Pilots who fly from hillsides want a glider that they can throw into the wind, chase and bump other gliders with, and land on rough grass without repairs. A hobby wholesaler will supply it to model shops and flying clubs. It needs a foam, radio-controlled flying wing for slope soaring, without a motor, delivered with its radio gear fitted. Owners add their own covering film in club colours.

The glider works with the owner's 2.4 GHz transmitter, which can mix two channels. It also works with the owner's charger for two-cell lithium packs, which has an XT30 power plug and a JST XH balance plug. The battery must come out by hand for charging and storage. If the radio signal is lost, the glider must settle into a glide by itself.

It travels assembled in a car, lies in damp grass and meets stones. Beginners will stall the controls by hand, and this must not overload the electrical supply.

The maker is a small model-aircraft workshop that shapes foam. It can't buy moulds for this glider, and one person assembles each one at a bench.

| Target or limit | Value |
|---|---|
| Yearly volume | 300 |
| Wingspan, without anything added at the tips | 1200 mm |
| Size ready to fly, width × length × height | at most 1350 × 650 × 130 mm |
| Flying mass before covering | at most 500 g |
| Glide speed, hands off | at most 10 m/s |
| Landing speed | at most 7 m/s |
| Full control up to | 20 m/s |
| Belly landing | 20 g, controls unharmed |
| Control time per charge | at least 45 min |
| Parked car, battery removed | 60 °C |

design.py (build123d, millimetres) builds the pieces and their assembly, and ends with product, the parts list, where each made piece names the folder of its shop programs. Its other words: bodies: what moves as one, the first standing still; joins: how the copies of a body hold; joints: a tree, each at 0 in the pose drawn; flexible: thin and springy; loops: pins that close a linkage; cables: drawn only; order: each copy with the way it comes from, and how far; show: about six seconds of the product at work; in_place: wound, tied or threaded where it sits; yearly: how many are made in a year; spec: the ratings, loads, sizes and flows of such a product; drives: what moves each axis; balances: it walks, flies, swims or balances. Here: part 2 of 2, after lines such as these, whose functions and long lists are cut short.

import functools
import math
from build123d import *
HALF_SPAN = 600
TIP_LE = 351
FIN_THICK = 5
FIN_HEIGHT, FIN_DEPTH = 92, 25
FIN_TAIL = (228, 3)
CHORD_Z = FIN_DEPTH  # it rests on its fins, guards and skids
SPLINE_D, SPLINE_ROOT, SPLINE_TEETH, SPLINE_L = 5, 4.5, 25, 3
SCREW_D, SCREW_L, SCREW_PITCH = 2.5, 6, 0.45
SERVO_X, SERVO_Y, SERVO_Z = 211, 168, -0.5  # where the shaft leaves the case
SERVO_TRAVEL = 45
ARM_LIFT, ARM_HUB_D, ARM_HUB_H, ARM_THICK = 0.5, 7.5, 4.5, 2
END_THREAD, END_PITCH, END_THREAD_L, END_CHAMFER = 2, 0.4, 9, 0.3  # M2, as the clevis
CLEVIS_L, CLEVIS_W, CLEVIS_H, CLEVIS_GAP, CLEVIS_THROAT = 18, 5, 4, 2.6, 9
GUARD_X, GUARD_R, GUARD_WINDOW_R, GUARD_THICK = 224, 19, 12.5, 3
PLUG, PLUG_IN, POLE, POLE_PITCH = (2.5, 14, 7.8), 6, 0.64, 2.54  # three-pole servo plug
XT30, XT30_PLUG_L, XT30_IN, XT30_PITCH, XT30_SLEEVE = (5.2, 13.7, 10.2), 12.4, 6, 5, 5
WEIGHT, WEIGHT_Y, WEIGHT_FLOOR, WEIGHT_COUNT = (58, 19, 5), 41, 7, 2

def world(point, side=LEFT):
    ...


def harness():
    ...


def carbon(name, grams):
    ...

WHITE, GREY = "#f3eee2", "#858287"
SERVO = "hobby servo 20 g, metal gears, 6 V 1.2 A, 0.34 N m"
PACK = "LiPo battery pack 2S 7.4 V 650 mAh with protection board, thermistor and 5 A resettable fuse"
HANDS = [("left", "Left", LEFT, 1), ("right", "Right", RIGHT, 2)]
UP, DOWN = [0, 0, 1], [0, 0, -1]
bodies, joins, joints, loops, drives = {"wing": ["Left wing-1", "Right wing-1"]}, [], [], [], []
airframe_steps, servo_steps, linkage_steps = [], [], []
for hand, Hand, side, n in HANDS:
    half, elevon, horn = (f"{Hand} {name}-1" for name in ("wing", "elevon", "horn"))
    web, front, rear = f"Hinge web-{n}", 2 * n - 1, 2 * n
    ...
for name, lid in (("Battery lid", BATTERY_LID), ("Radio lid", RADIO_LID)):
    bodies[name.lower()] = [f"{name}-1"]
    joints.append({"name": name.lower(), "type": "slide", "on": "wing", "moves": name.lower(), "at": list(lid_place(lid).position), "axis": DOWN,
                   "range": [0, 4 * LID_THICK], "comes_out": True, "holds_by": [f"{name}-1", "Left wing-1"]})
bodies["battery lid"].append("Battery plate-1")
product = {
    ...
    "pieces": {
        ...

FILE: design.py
        "Hinge web": {"bought": "woven glass-fibre tape 25 x 0.15, cut to length", "material": "fabric", "finish": f"{WHITE} fabric", "grams": 1.5, "flexible": True},
        "Swept strip": carbon("strip 5 x 1 x 500", 3.9),
        "Cross strip": carbon("strip 5 x 1 x 330", 2.6),
        "Elevon stiffener": carbon("strip 5 x 1 x 330", 2.6),
        "Pushrod": {"bought": "zinc-plated spring steel wire 1.8 x 180, trimmed", "material": "spring steel", "finish": "zinc steel", "grams": 3},
        "Clevis": {"bought": "nylon snap clevis M2 with moulded 1.5 pin", "material": "PA6", "finish": "black plastic", "grams": 0.2, "flexible": True,
                   "threads": [{"male": False, "d": END_THREAD, "pitch": END_PITCH, "from": [0, 0, CLEVIS_L], "to": [0, 0, CLEVIS_THROAT]}]},
        "Servo case": {"bought": SERVO, "material": "PA6", "finish": "#2b2f3a plastic", "grams": 18},
        "Servo output": {"bought": SERVO, "material": "brass", "finish": "brass", "grams": 1.4,
                         "threads": [{"male": False, "d": SCREW_D, "pitch": SCREW_PITCH, "from": [0, 0, ARM_LIFT + SPLINE_L], "to": [0, 0, ARM_LIFT + SPLINE_L - SCREW_L]}]},
        "Servo arm": {"bought": "nylon servo arm, 25 teeth", "material": "PA6", "finish": "white plastic", "grams": 0.3},
        "Arm screw": {"bought": "ISO7045 M2.5x6"},
        "Battery": {"bought": PACK, "finish": "#2a5caa plastic", "grams": 36},
        "Battery strap": {"bought": "hook-and-loop battery strap 20 x 1", "material": "fabric", "finish": "black fabric", "grams": 1},
        "Balance plug": {"bought": "JST XH balance plug, 3 poles, on the pack's lead", "material": "PA6", "finish": "white plastic", "grams": 0.5},
        "Battery plug": {"bought": "XT30 plug, 15 A", "material": "PA6", "finish": "yellow plastic", "grams": 1},
        "Battery socket": {"bought": "XT30 socket, 15 A", "material": "PA6", "finish": "yellow plastic", "grams": 1},
        "Regulator": {"bought": "step-down regulator module (UBEC) 6 V 3 A with current limit and thermal cut-out", "finish": "#b22a22 plastic", "grams": 6},
        "Receiver": {"bought": "2.4 GHz radio receiver module, 3 channels with failsafe, 6 V 0.05 A, protocol as ordered", "finish": "dark grey plastic", "grams": 6},
        "Aerial": {"bought": "2.4 GHz aerial, quarter-wave tip on its coaxial lead", "material": "brass", "finish": "brass", "grams": 0.3},  # it comes with the receiver
        "Servo plug": {"bought": "servo plug JR, 3 poles, 3 A", "material": "PA6", "finish": "black plastic", "grams": 0.4},
        "Trim weight": {"bought": "self-adhesive lead wheel weight, 5 x 10 g", "material": "lead", "finish": "grey paint", "grams": 50},
    },
    "bodies": bodies,
    "joins": [
        ["Right wing-1", "Left wing-1", "glue"],
        ["Battery plate-1", "Battery lid-1", "glue"],
        *joins,
        *([f"Trim weight-{k + 1}", f"Trim weight-{k}", "glue"] for k in range(1, WEIGHT_COUNT)),
        # Hot melt.
        ["Regulator-1", "Right wing-1", "glue"],
        ["Battery socket-1", "Right wing-1", "glue"],
        # The pack is only strapped in, and comes out with both its plugs for charging and storage.
        ["Battery strap-1", "Battery-1", "tie"],
        # The plugs hold by their spring contacts, and pull out by hand
        ["Battery plug-1", "Battery socket-1", "press"],
        *([f"Servo plug-{k}", "Receiver-1", "press"] for k in (1, 2, 3)),
    ],
    "joints": joints,
    "loops": loops,
    "drives": drives,
    "balances": True,
    # 7.4 V rail: battery (650 mAh, fused at 5 A) - 20 AWG pair - XT30 plug, which is the switch - regulator; 2.5 A at most.
    # 6 V rail: regulator (3 A) - 22 AWG pair - the receiver's supply port; 2.45 A with both servos stalled.
    # Left servo (motor, potentiometer and H-bridge in its case, 1.2 A stalled): channel 1, three-wire lead: pulse, 6 V, ground.
    # Right servo: the same on channel 2. The transmitter mixes the two for pitch and roll.
    # Two aerials lie in slits at a right angle; the balance lead serves the charger.
    # There is no brake and no stop button: the failsafe centres the elevons, which leaves the wing in a glide, and pulling the plug cuts the drives.
    # All leads are pushed into open slots. Only the regulator's pair crosses a strip, and it is laid before that strip.
    "cables": harness(),
    "order": [
        {"put": ["Left wing-1"]},
        {"put": ["Right wing-1"], "from": [-1, 0, 0], "travel": 40},
        *airframe_steps,
        *({"put": [copy], "from": UP, "travel": 20} for copy in ("Swept strip-1", "Swept strip-2", "Cross strip-1")),
        {"put": ["Regulator-1", "Battery socket-1"], "from": DOWN, "travel": 30},
        *({"put": [copy], "from": DOWN, "travel": 20} for copy in ("Swept strip-3", "Swept strip-4", "Cross strip-2")),
        {"put": ["Elevon stiffener-1", "Elevon stiffener-2"], "from": DOWN, "travel": 20},
        *servo_steps,
        # The loose leads are plugged in outside the bay; then the receiver is glued in and the leads are sunk.
        {"group": "radio", "steps": [{"put": ["Receiver-1"]}, *({"put": [f"Servo plug-{k}"], "from": [0, 1, 0], "travel": 2 * PLUG_IN} for k in (3, 2, 1))]},
        {"put": ["@radio"], "from": DOWN, "travel": 30},
        {"put": ["Aerial-1", "Aerial-2"], "from": DOWN, "travel": 30},
        {"group": "pack", "steps": [{"put": ["Battery-1"]}, {"put": ["Battery strap-1"], "in_place": "wound"}]},
        {"put": ["@pack"], "from": DOWN, "travel": 30},
        {"put": ["Balance plug-1"], "from": DOWN, "travel": 30},
        {"put": ["Battery plug-1"], "path": [[0, XT30_IN + 1, 0], [0, 0, -30]]},
        *linkage_steps,
        {"put": ["Fin-1"], "from": [1, 0, 0], "travel": 30},
        {"put": ["Fin-2"], "from": [-1, 0, 0], "travel": 30},
        {"group": "battery lid", "steps": [{"put": ["Battery lid-1"]}, {"put": ["Battery plate-1"], "from": UP, "travel": 10}]},
        {"put": ["@battery lid"], "from": DOWN, "travel": 20},
        {"put": ["Radio lid-1"], "from": DOWN, "travel": 20},
        *({"put": [f"Trim weight-{k + 1}"], "from": DOWN, "travel": 25} for k in range(WEIGHT_COUNT)),
        {"put": ["Weight lid-1"], "from": DOWN, "travel": 20},
    ],
    "show": [{"move": {"left servo": left * SERVO_TRAVEL, "right servo": right * SERVO_TRAVEL}, "seconds": seconds}
             for left, right, seconds in ((1, 1, 1), (-1, -1, 1.5), (1, -1, 1.2), (-1, 1, 1.5), (0, 0, 0.8))],
    "spec": {
        "grams": 440,
        "size": [2 * (HALF_SPAN + FIN_THICK), TIP_LE + FIN_TAIL[0], FIN_HEIGHT + FIN_DEPTH],
        "volts": 7.4,
        # An elevon's hinge moment at 20 m/s and full throw is about 0.13 N m, which asks 0.06 N m of its servo.
        "work": [{"drive": f"{hand} servo", "by": "motor", "out": f"{hand} elevon", "travel": 48, "newtons": 130, "rated": 110} for hand, *_ in HANDS],
        # A servo stalled, and a belly landing at 20 g on the two guards.
        "loads": [*({"joint": f"{hand} servo", "newton_metres": 0.34} for hand, *_ in HANDS),
                  *({"on": f"Guard-{n}", "newtons": 43, "way": UP, "at": world(Vector(GUARD_X + GUARD_THICK / 2, SERVO_Y, -CHORD_Z), side)} for *_, side, n in HANDS)],
    },
}
